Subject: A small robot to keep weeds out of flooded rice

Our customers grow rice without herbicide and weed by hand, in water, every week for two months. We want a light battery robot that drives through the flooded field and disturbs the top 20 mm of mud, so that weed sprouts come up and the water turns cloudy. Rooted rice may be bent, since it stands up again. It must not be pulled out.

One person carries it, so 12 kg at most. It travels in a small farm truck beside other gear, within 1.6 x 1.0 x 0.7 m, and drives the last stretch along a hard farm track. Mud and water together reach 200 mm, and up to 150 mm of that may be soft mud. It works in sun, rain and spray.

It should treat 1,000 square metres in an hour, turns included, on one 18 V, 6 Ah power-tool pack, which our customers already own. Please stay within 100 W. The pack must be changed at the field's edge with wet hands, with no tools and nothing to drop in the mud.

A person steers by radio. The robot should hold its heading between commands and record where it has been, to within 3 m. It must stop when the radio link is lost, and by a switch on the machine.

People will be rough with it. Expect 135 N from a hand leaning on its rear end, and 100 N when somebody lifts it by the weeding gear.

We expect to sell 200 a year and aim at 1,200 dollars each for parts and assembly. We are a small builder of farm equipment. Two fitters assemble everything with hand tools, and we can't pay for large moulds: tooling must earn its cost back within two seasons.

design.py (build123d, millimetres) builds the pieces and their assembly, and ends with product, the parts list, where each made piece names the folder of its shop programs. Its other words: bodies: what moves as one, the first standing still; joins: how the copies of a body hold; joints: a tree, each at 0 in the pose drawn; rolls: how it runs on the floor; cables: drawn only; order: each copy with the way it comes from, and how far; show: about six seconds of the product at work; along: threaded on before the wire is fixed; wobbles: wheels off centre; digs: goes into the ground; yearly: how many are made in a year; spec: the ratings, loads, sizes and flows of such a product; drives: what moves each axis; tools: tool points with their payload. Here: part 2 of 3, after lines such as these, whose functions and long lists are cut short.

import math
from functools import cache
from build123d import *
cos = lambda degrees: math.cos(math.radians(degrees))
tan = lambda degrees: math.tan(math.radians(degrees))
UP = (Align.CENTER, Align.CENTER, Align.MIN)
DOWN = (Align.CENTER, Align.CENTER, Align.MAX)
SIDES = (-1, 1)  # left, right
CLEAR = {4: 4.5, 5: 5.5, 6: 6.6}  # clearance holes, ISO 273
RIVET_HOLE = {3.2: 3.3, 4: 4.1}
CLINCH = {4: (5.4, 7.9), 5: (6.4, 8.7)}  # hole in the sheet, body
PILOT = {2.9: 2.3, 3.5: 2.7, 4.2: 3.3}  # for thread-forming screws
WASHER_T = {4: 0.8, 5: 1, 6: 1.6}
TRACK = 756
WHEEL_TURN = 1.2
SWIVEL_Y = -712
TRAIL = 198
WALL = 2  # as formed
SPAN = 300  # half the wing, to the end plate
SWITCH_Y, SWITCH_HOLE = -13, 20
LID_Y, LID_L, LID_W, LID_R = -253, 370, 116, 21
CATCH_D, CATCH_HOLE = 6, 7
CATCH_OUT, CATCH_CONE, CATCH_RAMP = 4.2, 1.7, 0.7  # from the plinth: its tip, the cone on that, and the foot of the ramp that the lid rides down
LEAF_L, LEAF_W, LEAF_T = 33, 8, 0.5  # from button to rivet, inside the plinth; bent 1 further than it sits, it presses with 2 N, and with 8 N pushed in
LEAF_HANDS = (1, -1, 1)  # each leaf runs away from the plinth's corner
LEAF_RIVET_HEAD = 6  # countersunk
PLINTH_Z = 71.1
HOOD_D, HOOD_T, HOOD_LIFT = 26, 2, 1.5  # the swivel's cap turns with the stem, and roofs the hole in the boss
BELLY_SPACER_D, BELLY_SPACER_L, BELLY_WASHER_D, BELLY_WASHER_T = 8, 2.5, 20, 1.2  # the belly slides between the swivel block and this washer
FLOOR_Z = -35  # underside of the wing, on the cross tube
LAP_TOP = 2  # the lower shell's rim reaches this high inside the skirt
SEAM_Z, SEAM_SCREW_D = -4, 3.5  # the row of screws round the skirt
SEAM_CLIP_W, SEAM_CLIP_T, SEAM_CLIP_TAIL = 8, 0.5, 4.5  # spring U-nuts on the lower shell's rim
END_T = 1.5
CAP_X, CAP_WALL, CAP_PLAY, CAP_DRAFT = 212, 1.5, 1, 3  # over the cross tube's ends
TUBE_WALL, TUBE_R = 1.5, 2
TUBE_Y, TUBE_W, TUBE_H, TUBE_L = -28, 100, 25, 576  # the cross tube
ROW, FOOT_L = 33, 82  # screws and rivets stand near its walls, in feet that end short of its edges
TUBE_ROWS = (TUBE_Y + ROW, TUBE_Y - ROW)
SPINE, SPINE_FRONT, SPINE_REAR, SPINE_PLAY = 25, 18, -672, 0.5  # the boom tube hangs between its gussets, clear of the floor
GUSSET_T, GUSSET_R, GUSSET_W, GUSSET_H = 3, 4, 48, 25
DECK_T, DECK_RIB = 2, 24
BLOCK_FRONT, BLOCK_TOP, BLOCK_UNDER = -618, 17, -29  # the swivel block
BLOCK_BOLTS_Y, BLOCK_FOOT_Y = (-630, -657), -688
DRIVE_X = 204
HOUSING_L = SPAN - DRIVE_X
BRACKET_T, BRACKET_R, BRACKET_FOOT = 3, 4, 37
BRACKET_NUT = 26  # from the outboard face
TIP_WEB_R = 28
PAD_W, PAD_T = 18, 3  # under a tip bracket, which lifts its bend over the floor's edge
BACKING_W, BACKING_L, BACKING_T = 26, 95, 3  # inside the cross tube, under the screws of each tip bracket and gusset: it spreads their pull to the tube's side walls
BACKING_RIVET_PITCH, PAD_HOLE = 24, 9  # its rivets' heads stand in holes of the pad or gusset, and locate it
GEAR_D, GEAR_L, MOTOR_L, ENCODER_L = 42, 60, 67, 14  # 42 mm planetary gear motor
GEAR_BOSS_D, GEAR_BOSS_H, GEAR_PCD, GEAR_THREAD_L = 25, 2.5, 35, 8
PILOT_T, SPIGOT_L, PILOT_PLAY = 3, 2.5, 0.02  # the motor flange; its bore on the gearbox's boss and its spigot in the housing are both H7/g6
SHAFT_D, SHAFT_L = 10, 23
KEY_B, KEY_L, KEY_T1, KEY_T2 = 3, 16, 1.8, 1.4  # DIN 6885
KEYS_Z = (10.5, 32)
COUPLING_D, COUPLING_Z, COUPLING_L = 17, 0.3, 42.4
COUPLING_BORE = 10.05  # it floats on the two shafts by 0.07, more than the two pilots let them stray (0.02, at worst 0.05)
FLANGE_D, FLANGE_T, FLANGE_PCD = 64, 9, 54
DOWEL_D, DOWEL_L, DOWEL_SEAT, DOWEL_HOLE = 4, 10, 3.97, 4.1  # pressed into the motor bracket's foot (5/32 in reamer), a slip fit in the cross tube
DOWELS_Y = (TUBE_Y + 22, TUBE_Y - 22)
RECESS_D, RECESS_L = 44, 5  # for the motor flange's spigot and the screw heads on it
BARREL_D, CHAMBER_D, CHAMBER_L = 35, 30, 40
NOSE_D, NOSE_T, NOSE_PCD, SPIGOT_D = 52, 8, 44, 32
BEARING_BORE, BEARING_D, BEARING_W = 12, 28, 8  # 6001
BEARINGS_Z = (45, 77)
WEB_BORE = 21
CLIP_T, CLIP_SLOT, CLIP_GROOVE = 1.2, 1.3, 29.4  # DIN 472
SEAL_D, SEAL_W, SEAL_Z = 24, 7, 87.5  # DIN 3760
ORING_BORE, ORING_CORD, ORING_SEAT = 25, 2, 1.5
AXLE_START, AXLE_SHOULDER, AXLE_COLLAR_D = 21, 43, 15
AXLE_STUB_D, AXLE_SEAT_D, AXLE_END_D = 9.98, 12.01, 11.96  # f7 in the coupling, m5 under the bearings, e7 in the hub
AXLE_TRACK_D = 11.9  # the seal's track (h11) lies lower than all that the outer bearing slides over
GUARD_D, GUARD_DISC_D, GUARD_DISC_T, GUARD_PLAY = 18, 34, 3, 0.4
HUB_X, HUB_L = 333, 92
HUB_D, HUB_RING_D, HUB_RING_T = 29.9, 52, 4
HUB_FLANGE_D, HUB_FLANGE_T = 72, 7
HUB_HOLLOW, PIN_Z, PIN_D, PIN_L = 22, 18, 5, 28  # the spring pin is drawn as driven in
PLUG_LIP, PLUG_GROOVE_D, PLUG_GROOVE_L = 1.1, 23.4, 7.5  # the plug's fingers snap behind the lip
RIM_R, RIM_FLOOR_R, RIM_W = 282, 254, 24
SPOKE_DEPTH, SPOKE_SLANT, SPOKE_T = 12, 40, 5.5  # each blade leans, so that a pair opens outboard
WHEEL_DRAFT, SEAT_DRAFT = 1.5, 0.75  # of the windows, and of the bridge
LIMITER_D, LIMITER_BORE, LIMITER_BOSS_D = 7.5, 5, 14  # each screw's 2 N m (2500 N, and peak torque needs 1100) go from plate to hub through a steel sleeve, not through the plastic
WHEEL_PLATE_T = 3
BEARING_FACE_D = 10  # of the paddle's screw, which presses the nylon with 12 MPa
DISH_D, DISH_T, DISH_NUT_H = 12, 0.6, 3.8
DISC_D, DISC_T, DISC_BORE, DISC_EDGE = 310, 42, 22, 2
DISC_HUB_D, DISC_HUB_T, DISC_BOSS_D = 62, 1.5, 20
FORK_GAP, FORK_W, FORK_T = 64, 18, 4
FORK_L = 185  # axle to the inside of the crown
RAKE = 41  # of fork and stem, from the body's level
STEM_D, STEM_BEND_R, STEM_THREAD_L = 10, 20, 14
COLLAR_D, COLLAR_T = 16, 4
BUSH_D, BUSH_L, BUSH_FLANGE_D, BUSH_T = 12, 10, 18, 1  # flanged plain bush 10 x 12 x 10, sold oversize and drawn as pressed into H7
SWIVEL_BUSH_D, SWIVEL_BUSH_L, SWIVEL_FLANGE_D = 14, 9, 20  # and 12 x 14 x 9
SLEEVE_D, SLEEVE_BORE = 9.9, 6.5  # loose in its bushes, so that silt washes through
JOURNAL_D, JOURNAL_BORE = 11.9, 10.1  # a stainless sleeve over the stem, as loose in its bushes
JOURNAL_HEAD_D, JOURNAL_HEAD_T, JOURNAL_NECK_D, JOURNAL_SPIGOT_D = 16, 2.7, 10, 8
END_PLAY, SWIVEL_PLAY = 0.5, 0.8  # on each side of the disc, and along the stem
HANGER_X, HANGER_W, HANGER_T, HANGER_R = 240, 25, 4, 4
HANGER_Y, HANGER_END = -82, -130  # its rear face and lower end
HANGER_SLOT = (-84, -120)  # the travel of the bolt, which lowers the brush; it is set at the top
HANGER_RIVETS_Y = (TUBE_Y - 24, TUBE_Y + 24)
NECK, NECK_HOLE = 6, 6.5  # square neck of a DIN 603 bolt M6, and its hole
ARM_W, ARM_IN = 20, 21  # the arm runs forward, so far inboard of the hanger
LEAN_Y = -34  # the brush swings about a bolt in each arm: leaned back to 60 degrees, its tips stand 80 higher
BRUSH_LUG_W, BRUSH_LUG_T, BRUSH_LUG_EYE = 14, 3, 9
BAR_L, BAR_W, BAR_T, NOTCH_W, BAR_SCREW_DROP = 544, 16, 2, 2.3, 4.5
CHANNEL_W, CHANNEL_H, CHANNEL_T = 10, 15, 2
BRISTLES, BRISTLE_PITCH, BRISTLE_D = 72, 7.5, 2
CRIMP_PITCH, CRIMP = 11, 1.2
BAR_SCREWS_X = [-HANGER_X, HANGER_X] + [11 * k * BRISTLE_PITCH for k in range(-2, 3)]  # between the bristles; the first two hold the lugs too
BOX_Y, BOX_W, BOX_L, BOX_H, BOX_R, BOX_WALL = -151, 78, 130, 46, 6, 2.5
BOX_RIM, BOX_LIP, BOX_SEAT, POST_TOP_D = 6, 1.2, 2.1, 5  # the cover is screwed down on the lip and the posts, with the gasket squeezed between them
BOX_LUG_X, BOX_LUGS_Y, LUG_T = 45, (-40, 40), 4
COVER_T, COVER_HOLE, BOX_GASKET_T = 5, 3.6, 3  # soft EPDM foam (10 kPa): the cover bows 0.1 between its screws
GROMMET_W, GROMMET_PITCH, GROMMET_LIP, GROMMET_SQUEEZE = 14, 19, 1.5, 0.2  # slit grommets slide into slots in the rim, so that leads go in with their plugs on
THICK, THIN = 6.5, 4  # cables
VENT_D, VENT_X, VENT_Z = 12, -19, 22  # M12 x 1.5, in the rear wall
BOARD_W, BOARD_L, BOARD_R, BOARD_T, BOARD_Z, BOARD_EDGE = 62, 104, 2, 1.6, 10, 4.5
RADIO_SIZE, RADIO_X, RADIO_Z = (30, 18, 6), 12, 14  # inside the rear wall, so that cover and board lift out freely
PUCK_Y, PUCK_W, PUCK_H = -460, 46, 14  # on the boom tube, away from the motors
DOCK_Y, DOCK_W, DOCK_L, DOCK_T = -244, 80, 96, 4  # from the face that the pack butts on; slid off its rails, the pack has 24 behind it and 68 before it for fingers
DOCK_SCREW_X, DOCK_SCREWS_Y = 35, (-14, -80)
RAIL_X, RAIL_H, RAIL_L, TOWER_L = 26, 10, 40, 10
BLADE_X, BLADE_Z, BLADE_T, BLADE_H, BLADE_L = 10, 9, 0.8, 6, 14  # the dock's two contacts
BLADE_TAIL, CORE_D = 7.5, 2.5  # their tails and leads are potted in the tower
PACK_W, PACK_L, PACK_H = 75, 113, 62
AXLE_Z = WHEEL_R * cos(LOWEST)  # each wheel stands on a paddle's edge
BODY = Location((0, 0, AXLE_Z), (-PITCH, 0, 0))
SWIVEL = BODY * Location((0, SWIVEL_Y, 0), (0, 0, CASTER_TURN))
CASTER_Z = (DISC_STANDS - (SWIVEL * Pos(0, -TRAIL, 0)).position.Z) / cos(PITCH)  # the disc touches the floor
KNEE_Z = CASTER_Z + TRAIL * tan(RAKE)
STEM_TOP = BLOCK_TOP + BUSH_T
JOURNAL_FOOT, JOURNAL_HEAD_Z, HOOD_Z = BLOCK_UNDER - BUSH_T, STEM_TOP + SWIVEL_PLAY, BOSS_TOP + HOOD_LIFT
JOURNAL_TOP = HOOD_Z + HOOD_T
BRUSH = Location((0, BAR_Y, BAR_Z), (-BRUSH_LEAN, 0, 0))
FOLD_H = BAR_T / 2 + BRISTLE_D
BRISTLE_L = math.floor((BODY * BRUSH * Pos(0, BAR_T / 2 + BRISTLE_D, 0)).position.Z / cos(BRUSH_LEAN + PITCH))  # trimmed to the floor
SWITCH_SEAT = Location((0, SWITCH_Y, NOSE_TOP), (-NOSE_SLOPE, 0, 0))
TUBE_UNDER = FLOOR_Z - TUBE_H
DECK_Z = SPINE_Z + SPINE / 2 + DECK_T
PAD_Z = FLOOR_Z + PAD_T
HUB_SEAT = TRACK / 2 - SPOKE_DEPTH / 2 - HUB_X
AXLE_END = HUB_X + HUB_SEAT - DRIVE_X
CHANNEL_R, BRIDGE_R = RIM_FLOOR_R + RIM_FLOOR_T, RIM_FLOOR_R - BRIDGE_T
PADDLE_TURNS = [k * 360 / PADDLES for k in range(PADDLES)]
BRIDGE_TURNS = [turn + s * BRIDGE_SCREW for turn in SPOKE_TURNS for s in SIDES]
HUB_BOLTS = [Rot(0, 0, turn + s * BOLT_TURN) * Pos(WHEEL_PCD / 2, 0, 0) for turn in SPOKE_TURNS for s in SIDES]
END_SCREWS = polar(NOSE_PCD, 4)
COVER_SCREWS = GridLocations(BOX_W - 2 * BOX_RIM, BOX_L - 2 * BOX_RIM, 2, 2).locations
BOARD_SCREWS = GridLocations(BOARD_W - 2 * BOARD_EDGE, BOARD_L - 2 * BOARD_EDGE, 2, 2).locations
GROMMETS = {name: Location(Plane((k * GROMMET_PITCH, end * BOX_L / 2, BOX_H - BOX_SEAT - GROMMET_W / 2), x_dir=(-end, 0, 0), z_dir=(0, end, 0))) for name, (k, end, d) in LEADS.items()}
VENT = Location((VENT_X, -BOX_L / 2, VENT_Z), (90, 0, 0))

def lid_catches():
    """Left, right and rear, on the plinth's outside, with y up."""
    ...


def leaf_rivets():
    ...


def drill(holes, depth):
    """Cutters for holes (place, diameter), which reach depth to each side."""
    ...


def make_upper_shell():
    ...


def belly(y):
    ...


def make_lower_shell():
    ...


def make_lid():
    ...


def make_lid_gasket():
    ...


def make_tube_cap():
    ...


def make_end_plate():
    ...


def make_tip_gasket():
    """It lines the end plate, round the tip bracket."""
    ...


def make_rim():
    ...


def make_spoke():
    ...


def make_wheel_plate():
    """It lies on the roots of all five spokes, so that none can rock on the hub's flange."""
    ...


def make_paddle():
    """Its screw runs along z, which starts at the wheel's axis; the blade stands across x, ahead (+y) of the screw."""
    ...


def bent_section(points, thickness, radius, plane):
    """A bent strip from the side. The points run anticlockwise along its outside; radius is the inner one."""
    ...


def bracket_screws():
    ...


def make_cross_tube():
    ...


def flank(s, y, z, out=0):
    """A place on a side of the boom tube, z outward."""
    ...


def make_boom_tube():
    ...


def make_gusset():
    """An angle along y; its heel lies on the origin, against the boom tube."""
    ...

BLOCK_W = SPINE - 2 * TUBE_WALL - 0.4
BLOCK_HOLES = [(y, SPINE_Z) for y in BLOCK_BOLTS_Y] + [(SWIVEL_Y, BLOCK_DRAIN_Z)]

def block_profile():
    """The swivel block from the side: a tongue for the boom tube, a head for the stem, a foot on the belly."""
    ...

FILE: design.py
def make_swivel_block():
    with BuildPart() as block:
        extrude(Plane.YZ * block_profile(), amount=BLOCK_W / 2, both=True)
        add(drill([(flank(1, y, z), CLEAR[5]) for y, z in BLOCK_HOLES], 2 * SPINE), mode=Mode.SUBTRACT)
        with Locations((0, SWIVEL_Y, BLOCK_TOP)):
            CounterSinkHole(SWIVEL_BUSH_D / 2, SWIVEL_BUSH_D / 2 + 0.4, counter_sink_angle=90)
        with Locations(belly(BLOCK_FOOT_Y) * Pos(0, 0, -WALL)):
            Hole(PILOT[4.2] / 2, 18)
    return block.part


# ---------------------------------------------------------------- drives
def turned(outline):
    """A half section (r, z), revolved about z."""
    with BuildPart() as body:
        with BuildSketch(Plane.XZ):
            Polygon(*outline, align=None)
        revolve(axis=Axis.Z)
    return body.part


def bracket_outline(hand, radius, sole, bottom):
    """A bracket seen along the axle, down to y = bottom; its foot stands on y = sole, and x is hand times the body's y."""
    knee = sole + BRACKET_R + BRACKET_T
    front, rear = hand * (TUBE_Y + FOOT_L / 2), Vector(hand * (TUBE_Y - FOOT_L / 2), knee + 4)
    touch = rear.normalized().rotate(Axis.Z, -hand * math.degrees(math.acos(radius / rear.length))) * radius
    with BuildSketch() as outline:
        Circle(radius)
        with Locations((0, knee + 1)):
            Rectangle(2 * radius, radius, align=(Align.CENTER, Align.MAX), mode=Mode.SUBTRACT)
        with BuildLine():
            Polyline((front, 0), (front, bottom), (rear.X, bottom), rear, touch, close=True)
        make_face()
    return outline.sketch


def foot_holes(hand, sole, rows):
    return [Location((hand * y, sole, -BRACKET_NUT), (90, 0, 0)) for y in rows]


def bracket(hand, radius, sole):
    """An angle on the cross tube. Its web lies under z = 0, round the axle, and its foot points inboard."""
    with BuildPart() as angle:
        extrude(bent_section([(radius + 1, 0), (sole, 0), (sole, -BRACKET_FOOT)], BRACKET_T, BRACKET_R, Plane.YZ), amount=100, both=True)
        extrude(bracket_outline(hand, radius, sole, sole), amount=BRACKET_FOOT, dir=(0, 0, -1), mode=Mode.INTERSECT)
        fillet(angle.edges().filter_by(Axis.Y).group_by(Axis.Z)[0], 3)
        add(drill([(place, CLINCH[5][0]) for place in foot_holes(hand, sole, TUBE_ROWS)], BRACKET_T + 1), mode=Mode.SUBTRACT)
    return angle.part


def make_motor_bracket(hand):
    """It slips over the gearbox, and is screwed to the housing through the motor flange."""
    with BuildPart() as piece:
        add(bracket(hand, FLANGE_D / 2, FLOOR_Z))
        Hole(GEAR_D / 2 + 0.15, BRACKET_T)
        with PolarLocations(FLANGE_PCD / 2, 4, 45):
            Hole(CLEAR[5] / 2, BRACKET_T)
        add(drill([(place, DOWEL_SEAT) for place in foot_holes(hand, FLOOR_Z, DOWELS_Y)], BRACKET_T + 1), mode=Mode.SUBTRACT)
    return piece.part


def make_tip_bracket(hand):
    with BuildPart() as piece:
        add(bracket(hand, TIP_WEB_R, PAD_Z))
        Hole(SPIGOT_D / 2 + 0.1, BRACKET_T)
        with Locations(END_SCREWS):
            Hole(CLEAR[4] / 2, BRACKET_T)
    return piece.part


def make_left_motor_bracket():
    return make_motor_bracket(-1)


def make_right_motor_bracket():
    return make_motor_bracket(1)


def make_left_tip_bracket():
    return make_tip_bracket(-1)


def make_right_tip_bracket():
    return make_tip_bracket(1)


def make_tip_pad():
    with BuildPart() as pad:
        with BuildSketch():
            RectangleRounded(PAD_W, FOOT_L, 3)
            with GridLocations(0, 2 * ROW, 1, 2):
                Circle(CLEAR[5] / 2, mode=Mode.SUBTRACT)
            with GridLocations(0, BACKING_RIVET_PITCH, 1, 2):
                Circle(PAD_HOLE / 2, mode=Mode.SUBTRACT)
        extrude(amount=PAD_T)
    return pad.part


def make_backing_plate():
    with BuildPart() as plate:
        with BuildSketch():
            RectangleRounded(BACKING_W, BACKING_L, 3)
            with GridLocations(0, 2 * ROW, 1, 2):
                Circle(CLEAR[5] / 2, mode=Mode.SUBTRACT)
            with GridLocations(0, BACKING_RIVET_PITCH, 1, 2):
                Circle(RIVET_HOLE[4] / 2, mode=Mode.SUBTRACT)
        extrude(amount=BACKING_T)
    return plate.part


def make_motor_flange():
    """It puts the gearbox in line with the axle: its bore takes the gearbox's boss, and its spigot enters the housing. Both faces are bedded in flange sealant."""
    with BuildPart() as flange:
        Cylinder(FLANGE_D / 2, PILOT_T, align=DOWN)
        Cylinder((RECESS_D - PILOT_PLAY) / 2, SPIGOT_L, align=UP)
        Hole(GEAR_BOSS_D / 2)
        rims = flange.edges().filter_by(GeomType.CIRCLE).group_by(Axis.Z)
        chamfer(rims[0] + rims[-1], 0.3)
        with Locations((0, 0, SPIGOT_L)):
            with PolarLocations(GEAR_PCD / 2, 4):
                Hole(CLEAR[4] / 2)
        with PolarLocations(FLANGE_PCD / 2, 4, 45):
            Hole(CLEAR[5] / 2)
    return flange.part


NOSE_Z = HOUSING_L - BRACKET_T
SHOULDER_Z = BEARINGS_Z[1] + BEARING_W


def make_housing():
    with BuildPart() as housing:
        Cylinder(FLANGE_D / 2, FLANGE_T, align=UP)
        Cylinder(BARREL_D / 2, NOSE_Z, align=UP)
        with Locations((0, 0, NOSE_Z)):
            Cylinder(NOSE_D / 2, NOSE_T, align=DOWN)
            Cylinder(SPIGOT_D / 2, BRACKET_T, align=UP)
        rims = housing.edges().filter_by(GeomType.CIRCLE)
        fillet([e for e in rims if abs(e.radius - BARREL_D / 2) < 0.1], 2)
        rims = housing.edges().filter_by(GeomType.CIRCLE)
        chamfer([e for e in rims if e.radius > NOSE_D / 2 - 0.1] + [rims.sort_by(Axis.Z)[-1]], 0.5)
        seat_z, top = HOUSING_L - ORING_SEAT, ORING_BORE / 2 + ORING_CORD
        add(turned([(0, 0), (RECESS_D / 2 + 0.3, 0), (RECESS_D / 2, 0.3), (RECESS_D / 2, RECESS_L), (CHAMBER_D / 2, RECESS_L), (CHAMBER_D / 2, CHAMBER_L - 1), (BEARING_D / 2, CHAMBER_L + 1),
                    (BEARING_D / 2, SHOULDER_Z), (WEB_BORE / 2, SHOULDER_Z), (WEB_BORE / 2, SEAL_Z), (SEAL_D / 2, SEAL_Z), (SEAL_D / 2, seat_z - 0.8),
                    (SEAL_D / 2 + 0.3, seat_z), (top, seat_z), (top, HOUSING_L), (0, HOUSING_L)]), mode=Mode.SUBTRACT)
        with Locations((0, 0, BEARINGS_Z[0])):
            Cylinder(CLIP_GROOVE / 2, CLIP_SLOT, align=DOWN, mode=Mode.SUBTRACT)
        with Locations((0, 0, FLANGE_T)):
            with PolarLocations(FLANGE_PCD / 2, 4, 45):
                Hole(5 / 2, FLANGE_T)
        with Locations((0, 0, NOSE_Z)):
            with Locations(END_SCREWS):
                Hole(4 / 2, NOSE_T)
    return housing.part


def keyseat(z):
    """The seat of a parallel key in a shaft along z, on its +x side."""
    with BuildPart() as seat:
        with BuildSketch(Plane.YZ.offset(SHAFT_D / 2 - KEY_T1)):
            with Locations((0, z)):
                SlotOverall(KEY_L, KEY_B, rotation=90)
        extrude(amount=KEY_B)
    return seat.part


def axle_outline():
    """(r, z) from the coupling's end to the hub's."""
    stub, seat, collar, track, end = AXLE_STUB_D / 2, AXLE_SEAT_D / 2, AXLE_COLLAR_D / 2, AXLE_TRACK_D / 2, AXLE_END_D / 2
    return [(stub - 0.5, AXLE_START), (stub, AXLE_START + 0.5), (stub, AXLE_SHOULDER), (seat - 0.4, AXLE_SHOULDER), (seat, AXLE_SHOULDER + 1),
            (seat, BEARINGS_Z[0] + BEARING_W), (collar, BEARINGS_Z[0] + BEARING_W), (collar, BEARINGS_Z[1]), (seat, BEARINGS_Z[1]),
            (seat, SHOULDER_Z), (track, SHOULDER_Z + 1), (track, HOUSING_L), (end, HOUSING_L + 1), (end, AXLE_END - 2.5), (end - 0.9, AXLE_END)]


def make_axle():
    with BuildPart() as axle:
        add(turned([(0, AXLE_START), *axle_outline(), (0, AXLE_END)]))
        add(keyseat(KEYS_Z[1]), mode=Mode.SUBTRACT)
        with Locations((0, 0, HUB_X - DRIVE_X + PIN_Z)):
            Cylinder(PIN_D / 2, HUB_D, rotation=(0, 90, 0), mode=Mode.SUBTRACT)
    return axle.part


def make_coupling():
    with BuildPart() as coupling:
        Cylinder(COUPLING_D / 2, COUPLING_L, align=UP)
        Cylinder(COUPLING_BORE / 2, COUPLING_L, align=UP, mode=Mode.SUBTRACT)
        chamfer(coupling.edges().filter_by(GeomType.CIRCLE), 0.4)
        Box(SHAFT_D / 2 + KEY_T2, KEY_B, COUPLING_L, align=(Align.MIN, Align.CENTER, Align.MIN), mode=Mode.SUBTRACT)
    return coupling.part


GUARD_L = HUB_X - SPAN - END_T - 2 * GUARD_PLAY


def make_weed_guard():
    """A disc and sleeve between end plate and hub: weeds wind on it, and not into the seal."""
    with BuildPart() as guard:
        Cylinder(GUARD_DISC_D / 2, GUARD_DISC_T, align=UP)
        Cylinder(GUARD_D / 2, GUARD_L, align=UP)
        fillet(guard.edges().filter_by(GeomType.CIRCLE).group_by(Axis.Z)[1].sort_by(SortBy.RADIUS)[0], 2)
        Hole(BEARING_BORE / 2 + 0.05)
        chamfer(guard.faces().sort_by(Axis.Z)[-1].edges(), 0.4)
    return guard.part


def make_hub():
    with BuildPart() as hub:
        Cylinder(HUB_D / 2, HUB_L, align=UP)
        Cylinder(HUB_RING_D / 2, HUB_RING_T, align=UP)
        with Locations((0, 0, HUB_SEAT)):
            Cylinder(HUB_FLANGE_D / 2, HUB_FLANGE_T, align=DOWN)
            Cylinder(HUB_HOLLOW / 2, HUB_L, align=UP, mode=Mode.SUBTRACT)
        Hole(BEARING_BORE / 2)
        rims = lambda: hub.edges().filter_by(GeomType.CIRCLE)
        fillet([e for e in rims() if abs(e.radius - HUB_D / 2) < 0.1 and e.arc_center.Z < HUB_SEAT - 1], 2)
        chamfer([e for e in rims() if e.radius > HUB_RING_D / 2 - 0.1 or not 0.1 < e.arc_center.Z < HUB_L - 0.1], 0.5)
        with Locations((0, 0, HUB_L - PLUG_LIP)):
            Cylinder(PLUG_GROOVE_D / 2, PLUG_GROOVE_L, align=DOWN, mode=Mode.SUBTRACT)
        with Locations((0, 0, HUB_SEAT)):
            with Locations(HUB_BOLTS):
                Hole(4 / 2, HUB_FLANGE_T)
        with Locations((0, 0, PIN_Z)):
            Cylinder(PIN_D / 2, HUB_RING_D, rotation=(0, 90, 0), mode=Mode.SUBTRACT)
    return hub.part


# ---------------------------------------------------------------- caster
def stem_legs():
    """The straight above the stem's bend, and the one below it, which ends inside the fork's crown."""
    tangent = STEM_BEND_R * tan((90 - RAKE) / 2)
    return STEM_TOP - KNEE_Z - tangent, TRAIL / cos(RAKE) - FORK_L - tangent


def make_stem():
    """Its z is the swivel's axis."""
    upper, lower = stem_legs()
    with BuildPart() as stem:
        with BuildLine(Plane.YZ):
            shank = Line((0, STEM_TOP), (0, STEM_TOP - upper))
            knee = JernArc((0, STEM_TOP - upper), (0, -1), STEM_BEND_R, RAKE - 90)
            PolarLine(knee @ 1, lower, 180 + RAKE)
        with BuildSketch(Plane.XY.offset(STEM_TOP)):
            Circle(STEM_D / 2)
        sweep()
        chamfer(stem.faces().filter_by(GeomType.PLANE).edges(), 0.5)
        with Locations((0, 0, STEM_TOP)):
            Hole(5 / 2, STEM_THREAD_L)
    return stem.part


def make_collar():
    with BuildPart() as collar:
        Cylinder(COLLAR_D / 2, COLLAR_T, align=UP)
        Hole(STEM_D / 2 + 0.05)
        chamfer(collar.edges().filter_by(GeomType.CIRCLE), 0.3)
    return collar.part


def make_swivel_sleeve():
    """The swivel's journal; z is the body's. The stem goes into it greased, and the swivel screw clamps it on the collar, so that no plain steel rubs or lies bare.
    Its head takes the caster's pull into the block, and its neck carries the cap."""
    with BuildPart() as sleeve:
        for d, low, high in ((JOURNAL_D, JOURNAL_FOOT, JOURNAL_HEAD_Z), (JOURNAL_HEAD_D, JOURNAL_HEAD_Z, JOURNAL_HEAD_Z + JOURNAL_HEAD_T),
                             (JOURNAL_NECK_D, JOURNAL_HEAD_Z, HOOD_Z), (JOURNAL_SPIGOT_D, HOOD_Z, JOURNAL_TOP)):
            with Locations((0, 0, low)):
                Cylinder(d / 2, high - low, align=UP)
        with Locations(Location((0, 0, JOURNAL_FOOT), (180, 0, 0))):
            CounterBoreHole(CLEAR[5] / 2, JOURNAL_BORE / 2, STEM_TOP + 1 - JOURNAL_FOOT)
        rims = sleeve.edges().filter_by(GeomType.CIRCLE).group_by(Axis.Z)
        chamfer(rims[0] + rims[-1], 0.2)
    return sleeve.part


def make_swivel_cap():
    with BuildPart() as cap:
        with BuildSketch():
            Circle(HOOD_D / 2)
            Circle(JOURNAL_SPIGOT_D / 2 + 0.1, mode=Mode.SUBTRACT)
        extrude(amount=HOOD_T)
    return cap.part


def make_fork():
    """About the disc's axle, which is x; the crown lies toward +y."""
    spring = FORK_L - FORK_GAP / 2
    with BuildPart() as fork:
        with BuildSketch():
            with Locations((0, spring)):
                Circle(FORK_GAP / 2 + FORK_T)
                Circle(FORK_GAP / 2, mode=Mode.SUBTRACT)
                Rectangle(2 * FORK_GAP, FORK_GAP, align=(Align.CENTER, Align.MAX), mode=Mode.SUBTRACT)
                with GridLocations(FORK_GAP + FORK_T, 0, 2, 1):
                    Rectangle(FORK_T, spring + FORK_W / 2 + 2, align=(Align.CENTER, Align.MAX))
        extrude(amount=FORK_W / 2, both=True)
        fillet(fork.edges().filter_by(Axis.X).group_by(Axis.Y)[0], FORK_W / 2 - 1)
        Cylinder(CLEAR[6] / 2, 2 * FORK_GAP, rotation=(0, 90, 0), mode=Mode.SUBTRACT)
        with Locations((0, FORK_L)):
            Cylinder(STEM_D / 2 + 0.1, 4 * FORK_T, rotation=(90, 0, 0), mode=Mode.SUBTRACT)
    return fork.part


def make_disc():
    with BuildPart() as disc:
        Cylinder(DISC_D / 2, DISC_T)
        fillet(disc.edges().filter_by(GeomType.CIRCLE), DISC_EDGE)
        Hole(DISC_BORE / 2)
    return disc.part


DISC_HUB_END = FORK_GAP / 2 - END_PLAY - BUSH_T


def make_disc_hub():
    """One of two halves, from the disc's middle outward; they butt there, so that the foam's thickness doesn't set the end play."""
    with BuildPart() as hub:
        with Locations((0, 0, DISC_T / 2)):
            Cylinder(DISC_BORE / 2 - 0.05, DISC_T / 2, align=DOWN)
            Cylinder(DISC_HUB_D / 2, DISC_HUB_T, align=UP)
            Cylinder(DISC_BOSS_D / 2, DISC_HUB_END - DISC_T / 2, align=UP)
        Hole(BUSH_D / 2)
        chamfer(hub.faces().sort_by(Axis.Z)[0].edges() + hub.faces().sort_by(Axis.Z)[-1].edges(), 0.4)
    return hub.part


def make_disc_sleeve():
    with BuildPart() as sleeve:
        Cylinder(SLEEVE_D / 2, FORK_GAP)
        chamfer(sleeve.edges().filter_by(GeomType.CIRCLE), 0.3)
        Hole(SLEEVE_BORE / 2)
    return sleeve.part


# ---------------------------------------------------------------- brush
HANGER_Z = TUBE_UNDER - CAP_WALL - HANGER_T  # underside of its foot


def make_hanger():
    """In the body's y and z."""
    top = HANGER_Z + HANGER_T
    with BuildPart() as hanger:
        extrude(bent_section([(HANGER_RIVETS_Y[1] + 9, top), (HANGER_Y, top), (HANGER_Y, HANGER_END)], HANGER_T, HANGER_R, Plane.YZ), amount=HANGER_W / 2, both=True)
        fillet(hanger.edges().filter_by(Axis.Y).group_by(Axis.Z)[0] + hanger.edges().filter_by(Axis.Z).group_by(Axis.Y)[-1], 4)
        with BuildSketch(Plane.XZ.offset(-HANGER_Y)):
            SlotCenterPoint((0, sum(HANGER_SLOT) / 2), (0, HANGER_SLOT[0] + NECK / 3), CLEAR[6])  # its flanks keep the bolt's square neck from turning
        extrude(amount=-HANGER_T, mode=Mode.SUBTRACT)
        with Locations(*[(0, y, top) for y in HANGER_RIVETS_Y]):
            Hole(RIVET_HOLE[4] / 2, HANGER_T)
    return hanger.part


ARM_Y = HANGER_Y + HANGER_T
LEAN = (BRUSH.inverse() * Pos(0, LEAN_Y, HANGER_SLOT[0])).position  # the bolt that the brush swings about, in the bar's frame


def make_brush_arm():
    """An angle with a square hole in each leg: the short one lies on the hanger, on y = 0, and the long one runs forward. Turned over, it serves on the other side."""
    reach = LEAN_Y - ARM_Y
    with BuildPart() as arm:
        extrude(bent_section([(-ARM_IN, reach + ARM_W / 2), (-ARM_IN, 0), (ARM_W / 2, 0)], HANGER_T, HANGER_R, Plane.XY), amount=ARM_W / 2, both=True)
        fillet(arm.edges().filter_by(Axis.X).group_by(Axis.Y)[-1] + arm.edges().filter_by(Axis.Y).group_by(Axis.X)[-1], 6)
        with Locations((0, HANGER_T / 2, 0), (HANGER_T / 2 - ARM_IN, reach, 0)):
            Box(NECK_HOLE, NECK_HOLE, NECK_HOLE, mode=Mode.SUBTRACT)
    return arm.part


def make_right_brush_lug():
    """In the bar's frame, from its screw: a foot on the channel's rear face, and an eye that lies against the arm."""
    web, back, low, high = HANGER_T - ARM_IN, -CHANNEL_W / 2, -BAR_SCREW_DROP - BRUSH_LUG_W / 2, -BAR_SCREW_DROP + BRUSH_LUG_W / 2
    root, shoulder, eye = Vector(back - 2 * BRUSH_LUG_T - 1, low), Vector(back - 4 * BRUSH_LUG_T, high), Vector(LEAN.Y, LEAN.Z)
    touch = lambda p, way: eye + (p - eye).normalized().rotate(Axis.Z, way * math.degrees(math.acos(BRUSH_LUG_EYE / (p - eye).length))) * BRUSH_LUG_EYE
    with BuildPart() as lug:
        extrude(bent_section([(BRUSH_LUG_W / 2, back), (web, back), (web, eye.X - 2 * BRUSH_LUG_EYE)], BRUSH_LUG_T, BRUSH_LUG_T, Plane.XY), amount=50, both=True)
        with BuildSketch(Plane.YZ):
            with BuildLine():
                upper, lower = touch(shoulder, 1), touch(root, -1)
                Polyline(lower, root, (back, low), (back, high), shoulder, upper)
                ThreePointArc(upper, eye - Vector(0, BRUSH_LUG_EYE), lower)
            make_face()
            fillet(vertices().sort_by_distance(shoulder)[0], 3)
        extrude(amount=ARM_IN, both=True, mode=Mode.INTERSECT)
        fillet(lug.edges().filter_by(Axis.Y).group_by(Axis.X)[-1], 3)
        add(drill([(Location((0, back, -BAR_SCREW_DROP), (90, 0, 0)), CLEAR[4]), (Location((web, *tuple(eye)[:2]), (0, 90, 0)), CLEAR[6])], BRUSH_LUG_T + 1), mode=Mode.SUBTRACT)
    return lug.part


def make_left_brush_lug():
    with BuildPart() as lug:
        add(make_right_brush_lug())
        mirror(about=Plane.YZ, mode=Mode.REPLACE)
    return lug.part

def make_brush_bar():
    """A comb: each bristle is folded over the floor of a notch, which lies on y = 0."""
    with BuildPart() as bar:
        with BuildSketch():
            with Locations((0, FOLD_H)):
                Rectangle(BAR_L, BAR_W, align=(Align.CENTER, Align.MAX))
            with GridLocations(BRISTLE_PITCH, 0, BRISTLES, 1):
                Rectangle(NOTCH_W, FOLD_H, align=(Align.CENTER, Align.MIN), mode=Mode.SUBTRACT)
            with Locations(*[(x, -BAR_SCREW_DROP) for x in BAR_SCREWS_X]):
                Circle(CLEAR[4] / 2, mode=Mode.SUBTRACT)
        extrude(amount=BAR_T)
    return bar.part


def channel_holes():
    return [(Location((x, -CHANNEL_W / 2, CHANNEL_T + FOLD_H + BAR_SCREW_DROP), (90, 0, 0)), CLEAR[4]) for x in BAR_SCREWS_X]


def make_brush_channel():
    """It shuts the folds in; its back lies on z = 0."""
    with BuildPart() as channel:
        Box(BAR_L, CHANNEL_W, CHANNEL_H, align=UP)
        with Locations((0, 0, CHANNEL_T)):
            Box(BAR_L, CHANNEL_W - 2 * CHANNEL_T, CHANNEL_H, align=UP, mode=Mode.SUBTRACT)
        add(drill(channel_holes(), CHANNEL_W + 1), mode=Mode.SUBTRACT)
    return channel.part


def make_bristle():
    """A crimped filament, folded over the bar's top edge; its two legs part a little."""
    half, kinks = (BAR_T + BRISTLE_D) / 2, round((BRISTLE_L - BAR_W) / CRIMP_PITCH)
    with BuildPart() as bristle:
        for s in SIDES:
            with BuildLine():
                wave = [(s * BRISTLE_PITCH / 4 * min(k / 4, 1) + CRIMP * (-1) ** k * (k < kinks), s * half, -BAR_W - k * (BRISTLE_L - BAR_W) / kinks) for k in range(1, kinks + 1)]
                Polyline((0, s * half, 0), (0, s * half, -BAR_W), *wave)
            with BuildSketch():
                with Locations((0, s * half)):
                    Circle(BRISTLE_D / 2)
            sweep(transition=Transition.RIGHT)
        with BuildSketch():
            with Locations((0, half)):
                Circle(BRISTLE_D / 2)
        revolve(axis=Axis.X, revolution_arc=180)
    return bristle.part


# ---------------------------------------------------------------- electrics
def u_plan(width, up):
    """Round below its middle, and straight above it."""
    with BuildSketch() as plan:
        Circle(width / 2)
        split(bisect_by=Plane.XZ)
        Rectangle(width, up, align=(Align.CENTER, Align.MIN))
    return plan.sketch


def make_box():
    rim_z, post_r = BOX_H - BOX_SEAT, BOX_RIM - 1.5
    with BuildPart() as box:
        with BuildSketch():
            RectangleRounded(BOX_W, BOX_L, BOX_R)
        extrude(amount=BOX_H)
        for inset, low, high in ((BOX_WALL, BOX_WALL, rim_z - 2.5), (BOX_RIM, BOX_WALL, BOX_H), (BOX_LIP, rim_z, BOX_H)):
            with BuildSketch(Plane.XY.offset(low)):
                RectangleRounded(BOX_W - 2 * inset, BOX_L - 2 * inset, max(BOX_R - inset, 1))
            extrude(amount=high - low, mode=Mode.SUBTRACT)
        with Locations((0, 0, rim_z)):  # posts for the cover's screws
            with Locations(COVER_SCREWS):
                Cylinder(post_r, 10, align=DOWN)
                Cylinder(POST_TOP_D / 2, BOX_SEAT, align=UP)
        with Locations((0, 0, BOX_H)):
            with Locations(COVER_SCREWS):
                Hole(PILOT[2.9] / 2, 10)
        with Locations((0, 0, BOARD_Z)):  # and for the board's
            with Locations(BOARD_SCREWS):
                Cylinder(3.5, BOARD_Z - 1, align=DOWN)
                Cylinder(PILOT[2.9] / 2, BOARD_Z - 1.5, align=DOWN, mode=Mode.SUBTRACT)
        with BuildSketch():  # lugs
            with Locations(*[(s * (BOX_LUG_X - 0.5), y) for s in SIDES for y in BOX_LUGS_Y]):
                RectangleRounded(15, 14, 2)
            with Locations(*[(s * BOX_LUG_X, y) for s in SIDES for y in BOX_LUGS_Y]):
                Circle(CLEAR[4] / 2, mode=Mode.SUBTRACT)
        extrude(amount=LUG_T)
        for place in GROMMETS.values():  # a slot for each grommet, in a wall as thick as the rim
            extrude(place * u_plan(GROMMET_PITCH + 1, GROMMET_W / 2), amount=-BOX_RIM)
        for place in GROMMETS.values():
            extrude(place * u_plan(GROMMET_W, GROMMET_W), amount=-BOX_RIM, mode=Mode.SUBTRACT)
        add(drill([(VENT, VENT_D + 0.3)], BOX_WALL + 0.5), mode=Mode.SUBTRACT)
    return box.part


def make_box_gasket():
    edge = BOX_LIP + 0.2
    with BuildPart() as gasket:
        with BuildSketch():
            RectangleRounded(BOX_W - 2 * edge, BOX_L - 2 * edge, BOX_R - edge)
            with BuildSketch(mode=Mode.SUBTRACT) as window:
                Rectangle(BOX_W - 2 * BOX_RIM, BOX_L - 2 * BOX_RIM)
                with Locations(COVER_SCREWS):
                    Circle(BOX_RIM - 1.5, mode=Mode.SUBTRACT)
                fillet(window.vertices(), 1.5)
            with Locations(COVER_SCREWS):
                Circle(POST_TOP_D / 2 + 0.1, mode=Mode.SUBTRACT)
        extrude(amount=BOX_GASKET_T)
    return gasket.part


def make_box_cover():
    with BuildPart() as cover:
        with BuildSketch():
            RectangleRounded(BOX_W, BOX_L, BOX_R)
            with Locations(COVER_SCREWS):
                Circle(COVER_HOLE / 2, mode=Mode.SUBTRACT)
        extrude(amount=COVER_T)
    return cover.part


def make_board():
    with BuildPart() as board:
        with BuildSketch():
            RectangleRounded(BOARD_W, BOARD_L, BOARD_R)
            with Locations(BOARD_SCREWS):
                Circle(3.2 / 2, mode=Mode.SUBTRACT)
        extrude(amount=BOARD_T)
    return board.part


# ---------------------------------------------------------------- bought units
def make_gearbox():
    """Its face lies on z = 0, and the motor runs down -z."""
    with BuildPart() as gearbox:
        Cylinder(GEAR_D / 2, GEAR_L, align=DOWN)
        chamfer(gearbox.edges().filter_by(GeomType.CIRCLE), 0.4)
        with BuildSketch(Plane.XY.offset(-GEAR_THREAD_L - 1), Plane.XY.offset(2 - GEAR_L)):  # joints of cover, ring gear and flange
            Circle(GEAR_D / 2)
            Circle(GEAR_D / 2 - 0.4, mode=Mode.SUBTRACT)
        extrude(amount=0.5, mode=Mode.SUBTRACT)
        with PolarLocations(GEAR_PCD / 2, 4):
            Hole(4 / 2, GEAR_THREAD_L)
        Cylinder((GEAR_BOSS_D - PILOT_PLAY) / 2, GEAR_BOSS_H, align=UP)
        Cylinder(SHAFT_D / 2 + 0.04, 2 * GEAR_THREAD_L, mode=Mode.SUBTRACT)
    return gearbox.part


PLUG_Z = -GEAR_L - MOTOR_L - ENCODER_L - 5


def make_motor():
    with BuildPart() as motor:
        with Locations((0, 0, -GEAR_L)):
            Cylinder(GEAR_D / 2 - 0.1, MOTOR_L, align=DOWN)
        fillet(motor.edges().group_by(Axis.Z)[0], 1.2)
        with Locations((0, 0, -GEAR_L - MOTOR_L)):
            Cylinder(GEAR_D * 0.45, ENCODER_L, align=DOWN)  # encoder under its cap
        with Locations((0, 0, PLUG_Z)):
            Box(20, 8, 5, align=UP)  # six-way socket
            Box(18, 6, 3, align=UP, mode=Mode.SUBTRACT)
    return motor.part


def make_motor_shaft():
    with BuildPart() as shaft:
        with Locations((0, 0, SHAFT_L)):
            Cylinder(SHAFT_D / 2 - 0.01, SHAFT_L + GEAR_THREAD_L, align=DOWN)
        chamfer(shaft.edges().group_by(Axis.Z)[-1], 0.4)
        add(keyseat(KEYS_Z[0] + PILOT_T), mode=Mode.SUBTRACT)
    return shaft.part


def make_switch_body():
    r = SWITCH_HOLE / 2 - 0.15
    with BuildPart() as body:
        Cylinder(11.5, 2, align=UP)
        fillet(body.edges().group_by(Axis.Z)[-1], 1)
        Cylinder(r, 14, align=DOWN)
        with BuildSketch(Plane.XZ):  # sprung wings
            Polygon((r - 1, -13), (r - 0.2, -13), (r + 0.7, -3.2), (r + 0.1, -WALL - 0.05), (r - 1, -WALL - 0.05), align=None)
            mirror(about=Plane.YZ)
        extrude(amount=1, both=True)
        Sphere(8.5, mode=Mode.SUBTRACT)
        with Locations((0, -3.5, -13.5), (0, 3.5, -13.5)):
            Box(4.8, 0.8, 8.5, align=DOWN)
    return body.part


def make_switch_rocker():
    with BuildPart() as rocker:
        with Locations(Rot(10, 0, 0)):
            Sphere(8.3)
            with Locations((0, 0, -4)):
                Box(20, 20, 8, align=DOWN, mode=Mode.SUBTRACT)
            for side, align in ((1, Align.MIN), (-1, Align.MAX)):
                with Locations(Location((0, 0, 1.8), (side * 10, 0, 0))):
                    Box(25, 25, 16, align=(Align.CENTER, align, Align.MIN), mode=Mode.SUBTRACT)
    return rocker.part


FROM_FRONT = (Align.CENTER, Align.MAX, Align.MIN)
LATCH_Y = -DOCK_L + 12


def make_dock_contact():
    """A blade, from its tail inside the tower to its tip in the pack."""
    with BuildPart() as blade:
        with Locations((0, BLADE_TAIL, BLADE_Z - BLADE_H / 2)):
            Box(BLADE_T, BLADE_TAIL + BLADE_L, BLADE_H, align=FROM_FRONT)
        chamfer(blade.edges().filter_by(Axis.X).group_by(Axis.Y)[0], 1.5)
    return blade.part


def make_dock():
    """The pack slides forward under the lips of two rails, onto the contacts in the tower, and latches."""
    with BuildPart() as dock:
        with BuildSketch():
            with Locations((0, (TOWER_L - DOCK_L) / 2)):
                RectangleRounded(DOCK_W, DOCK_L + TOWER_L, 4)
            with Locations(*[(s * DOCK_SCREW_X, y) for s in SIDES for y in DOCK_SCREWS_Y]):
                Circle(CLEAR[4] / 2, mode=Mode.SUBTRACT)
        extrude(amount=DOCK_T)
        with Locations((0, 0, DOCK_T)):
            Box(2 * RAIL_X + 8, RAIL_L, RAIL_H, align=FROM_FRONT)
            Box(2 * RAIL_X, RAIL_L, RAIL_H - 4, align=FROM_FRONT, mode=Mode.SUBTRACT)
            Box(2 * RAIL_X - 8, RAIL_L, RAIL_H, align=FROM_FRONT, mode=Mode.SUBTRACT)
            with Locations((0, TOWER_L, 0)):
                Box(30, TOWER_L, RAIL_H + 4, align=FROM_FRONT)
            with Locations((0, LATCH_Y, -1)):
                Box(22, 6, 1, align=FROM_FRONT, mode=Mode.SUBTRACT)
        with Locations(*[(s * BLADE_X, BLADE_TAIL, BLADE_Z - BLADE_H / 2) for s in SIDES]):
            Box(BLADE_T, BLADE_TAIL, BLADE_H, align=FROM_FRONT, mode=Mode.SUBTRACT)
            with Locations((0, TOWER_L / 2 - BLADE_TAIL, BLADE_H - 1)):  # where its lead is potted in
                Cylinder(CORE_D / 2, RAIL_H, align=UP, mode=Mode.SUBTRACT)
    return dock.part


def make_battery():
    """A power-tool pack, foot down; it lies in the dock's coordinates."""
    with BuildPart() as pack:
        with Locations((0, 0, DOCK_T + RAIL_H + 0.2)):
            Box(PACK_W, PACK_L, PACK_H - RAIL_H - 0.2, align=FROM_FRONT)
        fillet(pack.edges().filter_by(Axis.Z), 8)
        fillet(pack.edges().group_by(Axis.Z)[-1], 5)
        with Locations((0, 0, DOCK_T)):
            Box(2 * RAIL_X - 8.4, DOCK_L, RAIL_H + 1, align=FROM_FRONT)
            Box(2 * RAIL_X - 0.4, RAIL_L - 2, RAIL_H - 4.2, align=FROM_FRONT)
        with Locations(*[(s * BLADE_X, 0, BLADE_Z - BLADE_H / 2 - 0.5) for s in SIDES]):  # sprung sockets for the blades
            Box(BLADE_T, BLADE_L + 1, BLADE_H + 1, align=FROM_FRONT, mode=Mode.SUBTRACT)
        with BuildSketch(Plane.YZ):  # sprung latch
            Polygon((LATCH_Y - 1, DOCK_T), (LATCH_Y - 5.9, DOCK_T), (LATCH_Y - 5.9, DOCK_T - 0.7), align=None)
        extrude(amount=10, both=True)
        with Locations((0, -PACK_L, DOCK_T + RAIL_H + 12)):  # its button
            Box(30, 3, 12)
    return pack.part


def make_radio():
    with BuildPart() as radio:
        Box(*RADIO_SIZE, align=UP)
        chamfer(radio.edges().filter_by(Axis.Z), 1)
    return radio.part


def make_satellite_receiver():
    with BuildPart() as puck:
        with BuildSketch():
            RectangleRounded(PUCK_W, PUCK_W, 8)
        extrude(amount=PUCK_H)
        fillet(puck.edges().group_by(Axis.Z)[-1], 4)
    return puck.part


# ---------------------------------------------------------------- standard parts
def hexagon(flats, height):
    with BuildPart() as prism:
        Cylinder(flats * 0.578, height, align=UP)
        chamfer(prism.edges().filter_by(GeomType.CIRCLE), flats * 0.06)
        with BuildSketch():
            RegularPolygon(flats / 2, 6, major_radius=False)
        extrude(amount=height, mode=Mode.INTERSECT)
    return prism.part


def make_screw(kind, d, length, collar=0):
    across, high = {("ISO4762", 4): (7, 4), ("ISO4762", 5): (8.5, 5), ("ISO7380", 4): (7.6, 2.2), ("ISO7380", 5): (9.5, 2.75), ("ISO7045", 4): (8, 3.1),
                    ("ISO4017", 6): (10, 4), ("TAPPING", 2.9): (5.5, 2.4), ("TAPPING", 3.5): (6.6, 2.9), ("TAPPING", 4.2): (8, 3.5)}[kind, d]
    r, point = across / 2, (0.8 * d, 0.4 * d) if kind == "TAPPING" else (0.12 * d, 0.12 * d)
    with BuildPart() as screw:
        add(turned([(0, -length), (d / 2 - point[1], -length), (d / 2, point[0] - length), (d / 2, 0), (0, 0)]))
        if kind == "ISO4017":
            add(hexagon(across, high))
        elif kind == "ISO4762":
            Cylinder(r, high, align=UP)
            chamfer(screw.edges().group_by(Axis.Z)[-1], d / 10)
        else:
            rim, flat = (0.15 * high, 0.42 * r) if kind == "ISO7380" else (0.45 * high, 0.6 * r)
            with BuildSketch(Plane.XZ):
                with BuildLine():
                    Polyline((flat, high), (0, high), (0, 0), (r, 0), (r, rim))
                    SagittaArc((r, rim), (flat, high), -0.1 * high)
                make_face()
            revolve(axis=Axis.Z)
        if collar:
            Cylinder(collar / 2, 1.1, align=UP)
        if kind != "ISO4017":
            with BuildSketch(Plane.XY.offset(high)):
                if kind in ("ISO4762", "ISO7380"):
                    RegularPolygon((d - 1 if kind == "ISO4762" else d / 2 + 0.5) / 2, 6, major_radius=False)
                else:
                    Rectangle(d, d / 5)
                    Rectangle(d / 5, d)
            extrude(amount=-0.6 * high, mode=Mode.SUBTRACT)
    return screw.part


def make_carriage_bolt():
    """DIN 603 M6 x 20: a smooth head, and a square neck under it."""
    head, high, neck, length = 16, 3.5, 4, 20
    dome = (head**2 / 4 + high**2) / (2 * high)
    with BuildPart() as bolt:
        with Locations((0, 0, high - dome)):
            Sphere(dome)
        split(bisect_by=Plane.XY)
        Box(NECK, NECK, neck, align=DOWN)
        add(turned([(0, -length), (2.4, -length), (3, 0.6 - length), (3, -neck - 1), (2.7, -neck - 1), (2.7, 0), (0, 0)]))
    return bolt.part


def make_lock_nut(d):
    flats, steel, high = {4: (7, 3.2, 5), 5: (8, 4.7, 6.2), 6: (10, 5.2, 7)}[d]
    with BuildPart() as nut:
        add(hexagon(flats, steel))
        with Locations((0, 0, steel)):
            Cone(0.47 * flats, 0.4 * flats, high - steel, align=UP)
        Hole(d / 2)
    return nut.part


def make_dish_nut():
    """M4, with its captive disc spring pressed flat."""
    with BuildPart() as nut:
        Cylinder(DISH_D / 2, DISH_T, align=UP)
        with Locations((0, 0, DISH_T)):
            add(hexagon(7, DISH_NUT_H - DISH_T))
        Hole(4 / 2)
    return nut.part


def make_lid_catch(hand):
    """A button on a leaf spring, which shuts its hole in the plinth from inside; z = 0 is the plinth's outside.
    Its ramp is uppermost, and its straight underside holds the lid; pressed flush by a finger, its cone lets the lid lift."""
    with BuildPart() as catch:
        with Locations((0, 0, -WALL)):
            Cylinder(CATCH_D / 2, WALL + CATCH_OUT, align=UP)
        chamfer(catch.edges().sort_by(Axis.Z)[-1], CATCH_CONE)
        split(bisect_by=Plane((0, CATCH_D / 2, CATCH_RAMP), z_dir=(0, 1, 1)), keep=Keep.BOTTOM)
        with BuildSketch(Plane.XY.offset(-WALL)):
            SlotCenterPoint((hand * LEAF_L / 2, 0), (0, 0), LEAF_W)
            with Locations((hand * LEAF_L, 0)):
                Circle(RIVET_HOLE[3.2] / 2, mode=Mode.SUBTRACT)
        extrude(amount=-LEAF_T)
    return catch.part


def make_seam_clip():
    """A spring U-nut as it sits on the rim, whose outside lies on z = 0; the inner leg is drawn out to one turn of thread."""
    fold, outside = LAP_TOP - SEAM_Z, WALL + 2 * SEAM_CLIP_T
    with BuildPart() as clip:
        with BuildSketch(Plane.YZ):
            with Locations(Location((fold, -WALL / 2), 90)):
                add(u_plan(outside, fold + SEAM_CLIP_TAIL))
                add(u_plan(WALL, fold + SEAM_CLIP_TAIL), mode=Mode.SUBTRACT)
        extrude(amount=SEAM_CLIP_W / 2, both=True)
        with Locations((0, 0, -WALL - SEAM_CLIP_T)):
            Cone(2.1, 3.2, 1, align=DOWN)
        Cylinder(PILOT[SEAM_SCREW_D] / 2, 4 * outside, mode=Mode.SUBTRACT)
        Cylinder(SEAM_SCREW_D / 2 + 0.5, SEAM_CLIP_T, align=UP, mode=Mode.SUBTRACT)
    return clip.part


def make_wing_nut():
    with BuildPart() as nut:
        Cone(6, 4.8, 7.8, align=UP)
        with BuildSketch(Plane.XZ) as wings:
            Polygon((3.5, 2.8), (5.5, 2.8), (15, 10), (15, 15.6), (8, 15.6), (3.5, 7.8), align=None)
            fillet(wings.vertices().sort_by(Axis.Y)[3:], 2.5)
            mirror(about=Plane.YZ)
        extrude(amount=1.2, both=True)
        Hole(6 / 2)
    return nut.part


def make_ring(bore, outside, high):
    with BuildPart() as ring:
        Cylinder(outside / 2, high, align=UP)
        Hole(bore / 2)
    return ring.part


def make_clinch_nut(d):
    with BuildPart() as nut:
        Cylinder(CLINCH[d][1] / 2, 2, align=UP)
        Cylinder(CLINCH[d][0] / 2, 0.9, align=DOWN)
        Hole(d / 2)
    return nut.part


def make_sunk_rivet(d, grip):
    """A countersunk blind rivet as set."""
    head, mandrel = LEAF_RIVET_HEAD / 2, 0.31 * d
    return turned([(mandrel, 0), (mandrel, -0.5), (0, -0.5), (0, -grip - 1.3 * d), (0.4 * d, -grip - 1.3 * d), (0.54 * d, -grip - d), (0.72 * d, -grip - 0.3 * d), (0.6 * d, -grip),
                   (d / 2, -grip), (d / 2, d / 2 - head), (head, 0)])


def make_rivet(d, grip, flange=2.1):
    """A blind rivet as set, with the stump of its mandrel."""
    head, crown, bulb, mandrel = flange * d / 2, 0.42 * d, 0.72 * d, 0.31 * d
    with BuildPart() as rivet:
        with BuildSketch(Plane.XZ):
            with BuildLine():
                Polyline((mandrel, crown), (mandrel, 0.3 * crown), (0, 0.3 * crown), (0, -grip - 1.3 * d), (0.4 * d, -grip - 1.3 * d), (0.54 * d, -grip - d),
                         (bulb, -grip - 0.3 * d), (0.6 * d, -grip), (d / 2, -grip), (d / 2, 0), (head, 0), (head, 0.35 * crown))
                SagittaArc((head, 0.35 * crown), (mandrel, crown), -0.1 * crown)
            make_face()
        revolve(axis=Axis.Z)
    return rivet.part


def make_dowel():
    with BuildPart() as dowel:
        Cylinder(DOWEL_D / 2, DOWEL_L, align=UP)
        chamfer(dowel.edges().filter_by(GeomType.CIRCLE), 0.4)
    return dowel.part


def make_key():
    with BuildPart() as key:
        with BuildSketch():
            SlotOverall(KEY_L, KEY_B)
        extrude(amount=KEY_B)
        chamfer(key.edges().group_by(Axis.Z)[0] + key.edges().group_by(Axis.Z)[-1], 0.2)
    return key.part


def make_spring_pin():
    with BuildPart() as pin:
        Cylinder(PIN_D / 2, PIN_L)
        chamfer(pin.edges().filter_by(GeomType.CIRCLE), 0.5)
        Hole(PIN_D / 2 - 1)
        with Locations((0, -PIN_D / 2, 0)):
            Box(0.6, PIN_D, PIN_L, mode=Mode.SUBTRACT)
    return pin.part


def make_circlip():
    r = CLIP_GROOVE / 2
    with BuildPart() as clip:
        with BuildSketch():
            Circle(r)
            with Locations((0, -0.6)):
                Circle(r - 2.3, mode=Mode.SUBTRACT)
            with Locations((-4.6, 3 - r), (4.6, 3 - r)):
                Circle(2.2)
                Circle(1, mode=Mode.SUBTRACT)
            Circle(r, mode=Mode.INTERSECT)
            Rectangle(5.4, 2 * r, align=(Align.CENTER, Align.MAX), mode=Mode.SUBTRACT)
        extrude(amount=CLIP_T)
    return clip.part


def make_shaft_seal():
    """Its air side, with the dust lip, lies on z = 0."""
    r, out = AXLE_TRACK_D / 2, SEAL_D / 2
    return turned([(r + 1.5, 0), (out - 0.4, 0), (out, 0.7), (out, 6.3), (out - 0.4, SEAL_W), (out - 1.6, SEAL_W), (out - 1.6, 2), (r + 2.1, 2), (r + 2.1, 4), (r + 2.9, 4.6),
                   (r + 2.4, 6.6), (r + 1.6, 6.6), (r, 5), (r + 1.4, 2), (r + 1.4, 1.3), (r, 0.7), (r, 0.3), (r + 1.5, 0.2)])


def make_o_ring():
    with BuildPart() as ring:
        Torus((ORING_BORE + ORING_CORD) / 2, ORING_CORD / 2)
    return ring.part


def make_bush(d, length, flange):
    r, low = d / 2 - BUSH_T + 0.03, BUSH_T - length
    return turned([(r, low), (d / 2 - 0.4, low), (d / 2, low + 0.8), (d / 2, 0), (flange / 2, 0), (flange / 2, BUSH_T), (r + 0.3, BUSH_T), (r, BUSH_T - 0.3)])


def make_hub_plug():
    """Six barbed fingers under a flat head."""
    r = HUB_HOLLOW / 2 - 0.05
    with BuildPart() as plug:
        add(turned([(0, 0), (r - 1.23, 0), (r - 1.23, -9), (r - 0.5, -9), (r + 0.47, -3.8), (r, -0.4), (r, 0), (13.25, 0), (13.25, 1.2), (0, 1.5)]))
        with Locations((0, 0, -0.8)):
            with PolarLocations(r, 6):
                Box(r, 2.1, 9, align=DOWN, mode=Mode.SUBTRACT)
    return plug.part


def make_grommet(bore):
    """Slit from the top to its bore, and drawn shut round its cable; its top is flush with the seat of the cover's gasket."""
    with BuildPart() as grommet:
        extrude(u_plan(GROMMET_W + 2 * GROMMET_SQUEEZE, GROMMET_W / 2), amount=-BOX_RIM)
        for z in (0, -BOX_RIM - GROMMET_LIP):
            extrude(Pos(0, 0, z) * u_plan(GROMMET_W + 2 * GROMMET_LIP, GROMMET_W / 2), amount=GROMMET_LIP)
        Hole(bore / 2)
    return grommet.part


def make_vent():
    with BuildPart() as vent:
        Cylinder(VENT_D / 2, 8, align=DOWN)
        add(hexagon(16, 3.5))
        Cylinder(7.5, 7.5, align=UP)
        fillet(vent.edges().group_by(Axis.Z)[-1], 1.5)
        Cylinder(3, 8, align=DOWN, mode=Mode.SUBTRACT)
    return vent.part


def make_vent_nut():
    with BuildPart() as nut:
        add(hexagon(18, 6))
        Hole(VENT_D / 2)
    return nut.part


# ---------------------------------------------------------------- places
FLIP = Rot(180, 0, 0)
Z = lambda z: Pos(0, 0, z)
DRIVE = {s: BODY * Location(Plane((s * DRIVE_X, 0, 0), x_dir=(0, s, 0), z_dir=(s, 0, 0))) for s in SIDES}
TURNED = {s: Location((s * DRIVE_X, 0, AXLE_Z), (WHEEL_TURN, 0, 0)) * Location(Plane((0, 0, 0), x_dir=(0, 0, 1), z_dir=(s, 0, 0))) for s in SIDES}
HUB = {s: TURNED[s] * Z(HUB_X - DRIVE_X) for s in SIDES}
WHEEL = {s: TURNED[s] * Z(TRACK / 2 - DRIVE_X) for s in SIDES}
radial = lambda turns: [Location((s * TRACK / 2, 0, AXLE_Z), (WHEEL_TURN + turn, 0, 0)) for s in SIDES for turn in turns]
RADIAL, BRIDGE_SCREWS = radial(PADDLE_TURNS), radial(BRIDGE_TURNS)
NUT_ON_RIM, NUT_ON_BRIDGE = (Z(math.sqrt(r**2 - (DISH_D / 2) ** 2)) * FLIP for r in (RIM_FLOOR_R, BRIDGE_R - SPOKE_DEPTH / 2 * tan(SEAT_DRAFT)))
WHEEL_BOLTS = [WHEEL[s] * place * Z(SPOKE_DEPTH / 2 + WHEEL_PLATE_T) for s in SIDES for place in HUB_BOLTS]
BELLY_SCREW = BODY * belly(BLOCK_FOOT_Y) * Z(BELLY_SPACER_L - WALL)
FEET = [BODY * Pos(x, y, FLOOR_Z - (BACKING_T if abs(x) > DRIVE_X else 0)) for x, y in bracket_screws()]
FOOT_TOPS = [BODY * Pos(x, y, (PAD_Z if abs(x) > DRIVE_X else FLOOR_Z) + BRACKET_T) for x, y in bracket_screws()]
FORK = SWIVEL * Location((0, -TRAIL, CASTER_Z), (RAKE, 0, 0))
DISC = FORK * Rot(0, 90, 0)
BAR = BODY * BRUSH
BOX = BODY * Pos(0, BOX_Y, DECK_Z)
DOCK = BODY * Pos(0, DOCK_Y, DECK_Z)
LID = BODY * Pos(0, LID_Y, 0)
CATCHES = [BODY * place for place in lid_catches()]
SWITCH = BODY * SWITCH_SEAT
RADIO = BOX * Location((RADIO_X, BOX_WALL - BOX_L / 2, RADIO_Z), (-90, 0, 0))
PUCK = BODY * Pos(0, PUCK_Y, DECK_Z - DECK_T)
LEAN_BOLTS = [BODY * Location((s * (HANGER_X - ARM_IN), LEAN_Y, HANGER_SLOT[0]), (0, -s * 90, 0)) for s in SIDES]
bar_back = lambda x: CHANNEL_W / 2 + (BRUSH_LUG_T if abs(x) == HANGER_X else 0)

if __name__ == "__main__":
    skin_rivet, hanger_rivet = make_rivet(3.2, WALL + 0.1), make_rivet(4, TUBE_WALL + CAP_WALL + HANGER_T)
    plug_rivet, deck_rivet, floor_rivet = make_rivet(4, TUBE_WALL), make_rivet(4, TUBE_WALL + DECK_T), make_rivet(4, TUBE_WALL + WALL, flange=3)
    backing_plate, backing_rivet, gusset_rivet = make_backing_plate(), make_rivet(4, TUBE_WALL + BACKING_T), make_rivet(4, TUBE_WALL + GUSSET_T)
    tip_gasket, tip_pad, motor_flange, seam_clip, seam_screw = make_tip_gasket(), make_tip_pad(), make_motor_flange(), make_seam_clip(), make_screw("TAPPING", SEAM_SCREW_D, 13)
    end_plate, tube_cap, gusset, hanger, brush_arm, bristle = make_end_plate(), make_tube_cap(), make_gusset(), make_hanger(), make_brush_arm(), make_bristle()
    housing, axle, coupling, weed_guard, hub, paddle, disc_hub = make_housing(), make_axle(), make_coupling(), make_weed_guard(), make_hub(), make_paddle(), make_disc_hub()
    rim, spoke, wheel_plate, limiter = make_rim(), make_spoke(), make_wheel_plate(), make_ring(LIMITER_BORE, LIMITER_D, SPOKE_DEPTH)
    gearbox, motor, motor_shaft, key, dowel, spring_pin = make_gearbox(), make_motor(), make_motor_shaft(), make_key(), make_dowel(), make_spring_pin()
    inner_ring, outer_ring = make_ring(BEARING_BORE, 17.1, BEARING_W), make_ring(17.7, BEARING_D, BEARING_W)
    circlip, shaft_seal, o_ring, hub_plug = make_circlip(), make_shaft_seal(), make_o_ring(), make_hub_plug()
    disc_bush, swivel_bush = make_bush(BUSH_D, BUSH_L, BUSH_FLANGE_D), make_bush(SWIVEL_BUSH_D, SWIVEL_BUSH_L, SWIVEL_FLANGE_D)
    washer, m4_nut, m5_nut, m6_nut, wing_nut, dish_nut = make_ring(4.3, 9, WASHER_T[4]), make_lock_nut(4), make_lock_nut(5), make_lock_nut(6), make_wing_nut(), make_dish_nut()
    deck_nut, foot_nut, leaf_rivet, dock_contact = make_clinch_nut(4), make_clinch_nut(5), make_sunk_rivet(3.2, WALL + LEAF_T), make_dock_contact()
    housing_screw, foot_screw, thick_grommet, thin_grommet = make_screw("ISO4762", 5, 16), make_screw("ISO4762", 5, 14), make_grommet(THICK), make_grommet(THIN)
    wheel_screw, block_bolt, button_screw = make_screw("ISO4762", 4, 25), make_screw("ISO4762", 5, 35), make_screw("ISO7380", 4, 12)
    arm_screw, bar_screw, deck_screw = (make_screw("ISO7045", 4, length) for length in (20, 16, 8))
    paddle_screw = make_screw("ISO7045", 4, 40, collar=BEARING_FACE_D)
    carriage_bolt, cover_screw, board_screw = make_carriage_bolt(), make_screw("TAPPING", 2.9, 13), make_screw("TAPPING", 2.9, 9.5)

    assembly = Compound(children=[
        BODY * make_cross_tube(),  # Cross tube-1
        BODY * make_boom_tube(),  # Boom tube-1
        BODY * make_lower_shell(),  # Lower shell-1
        BODY * make_upper_shell(),  # Upper shell-1
        LID * make_lid(),  # Lid-1
        LID * Z(PLINTH_Z) * make_lid_gasket(),  # Lid gasket-1
        CATCHES[0] * make_lid_catch(LEAF_HANDS[0]),  # Left lid catch-1
        CATCHES[1] * make_lid_catch(LEAF_HANDS[1]),  # Right lid catch-1
        CATCHES[2] * make_lid_catch(LEAF_HANDS[2]),  # Rear lid catch-1
        *[BODY * place * leaf_rivet for place in leaf_rivets()],  # Catch rivet
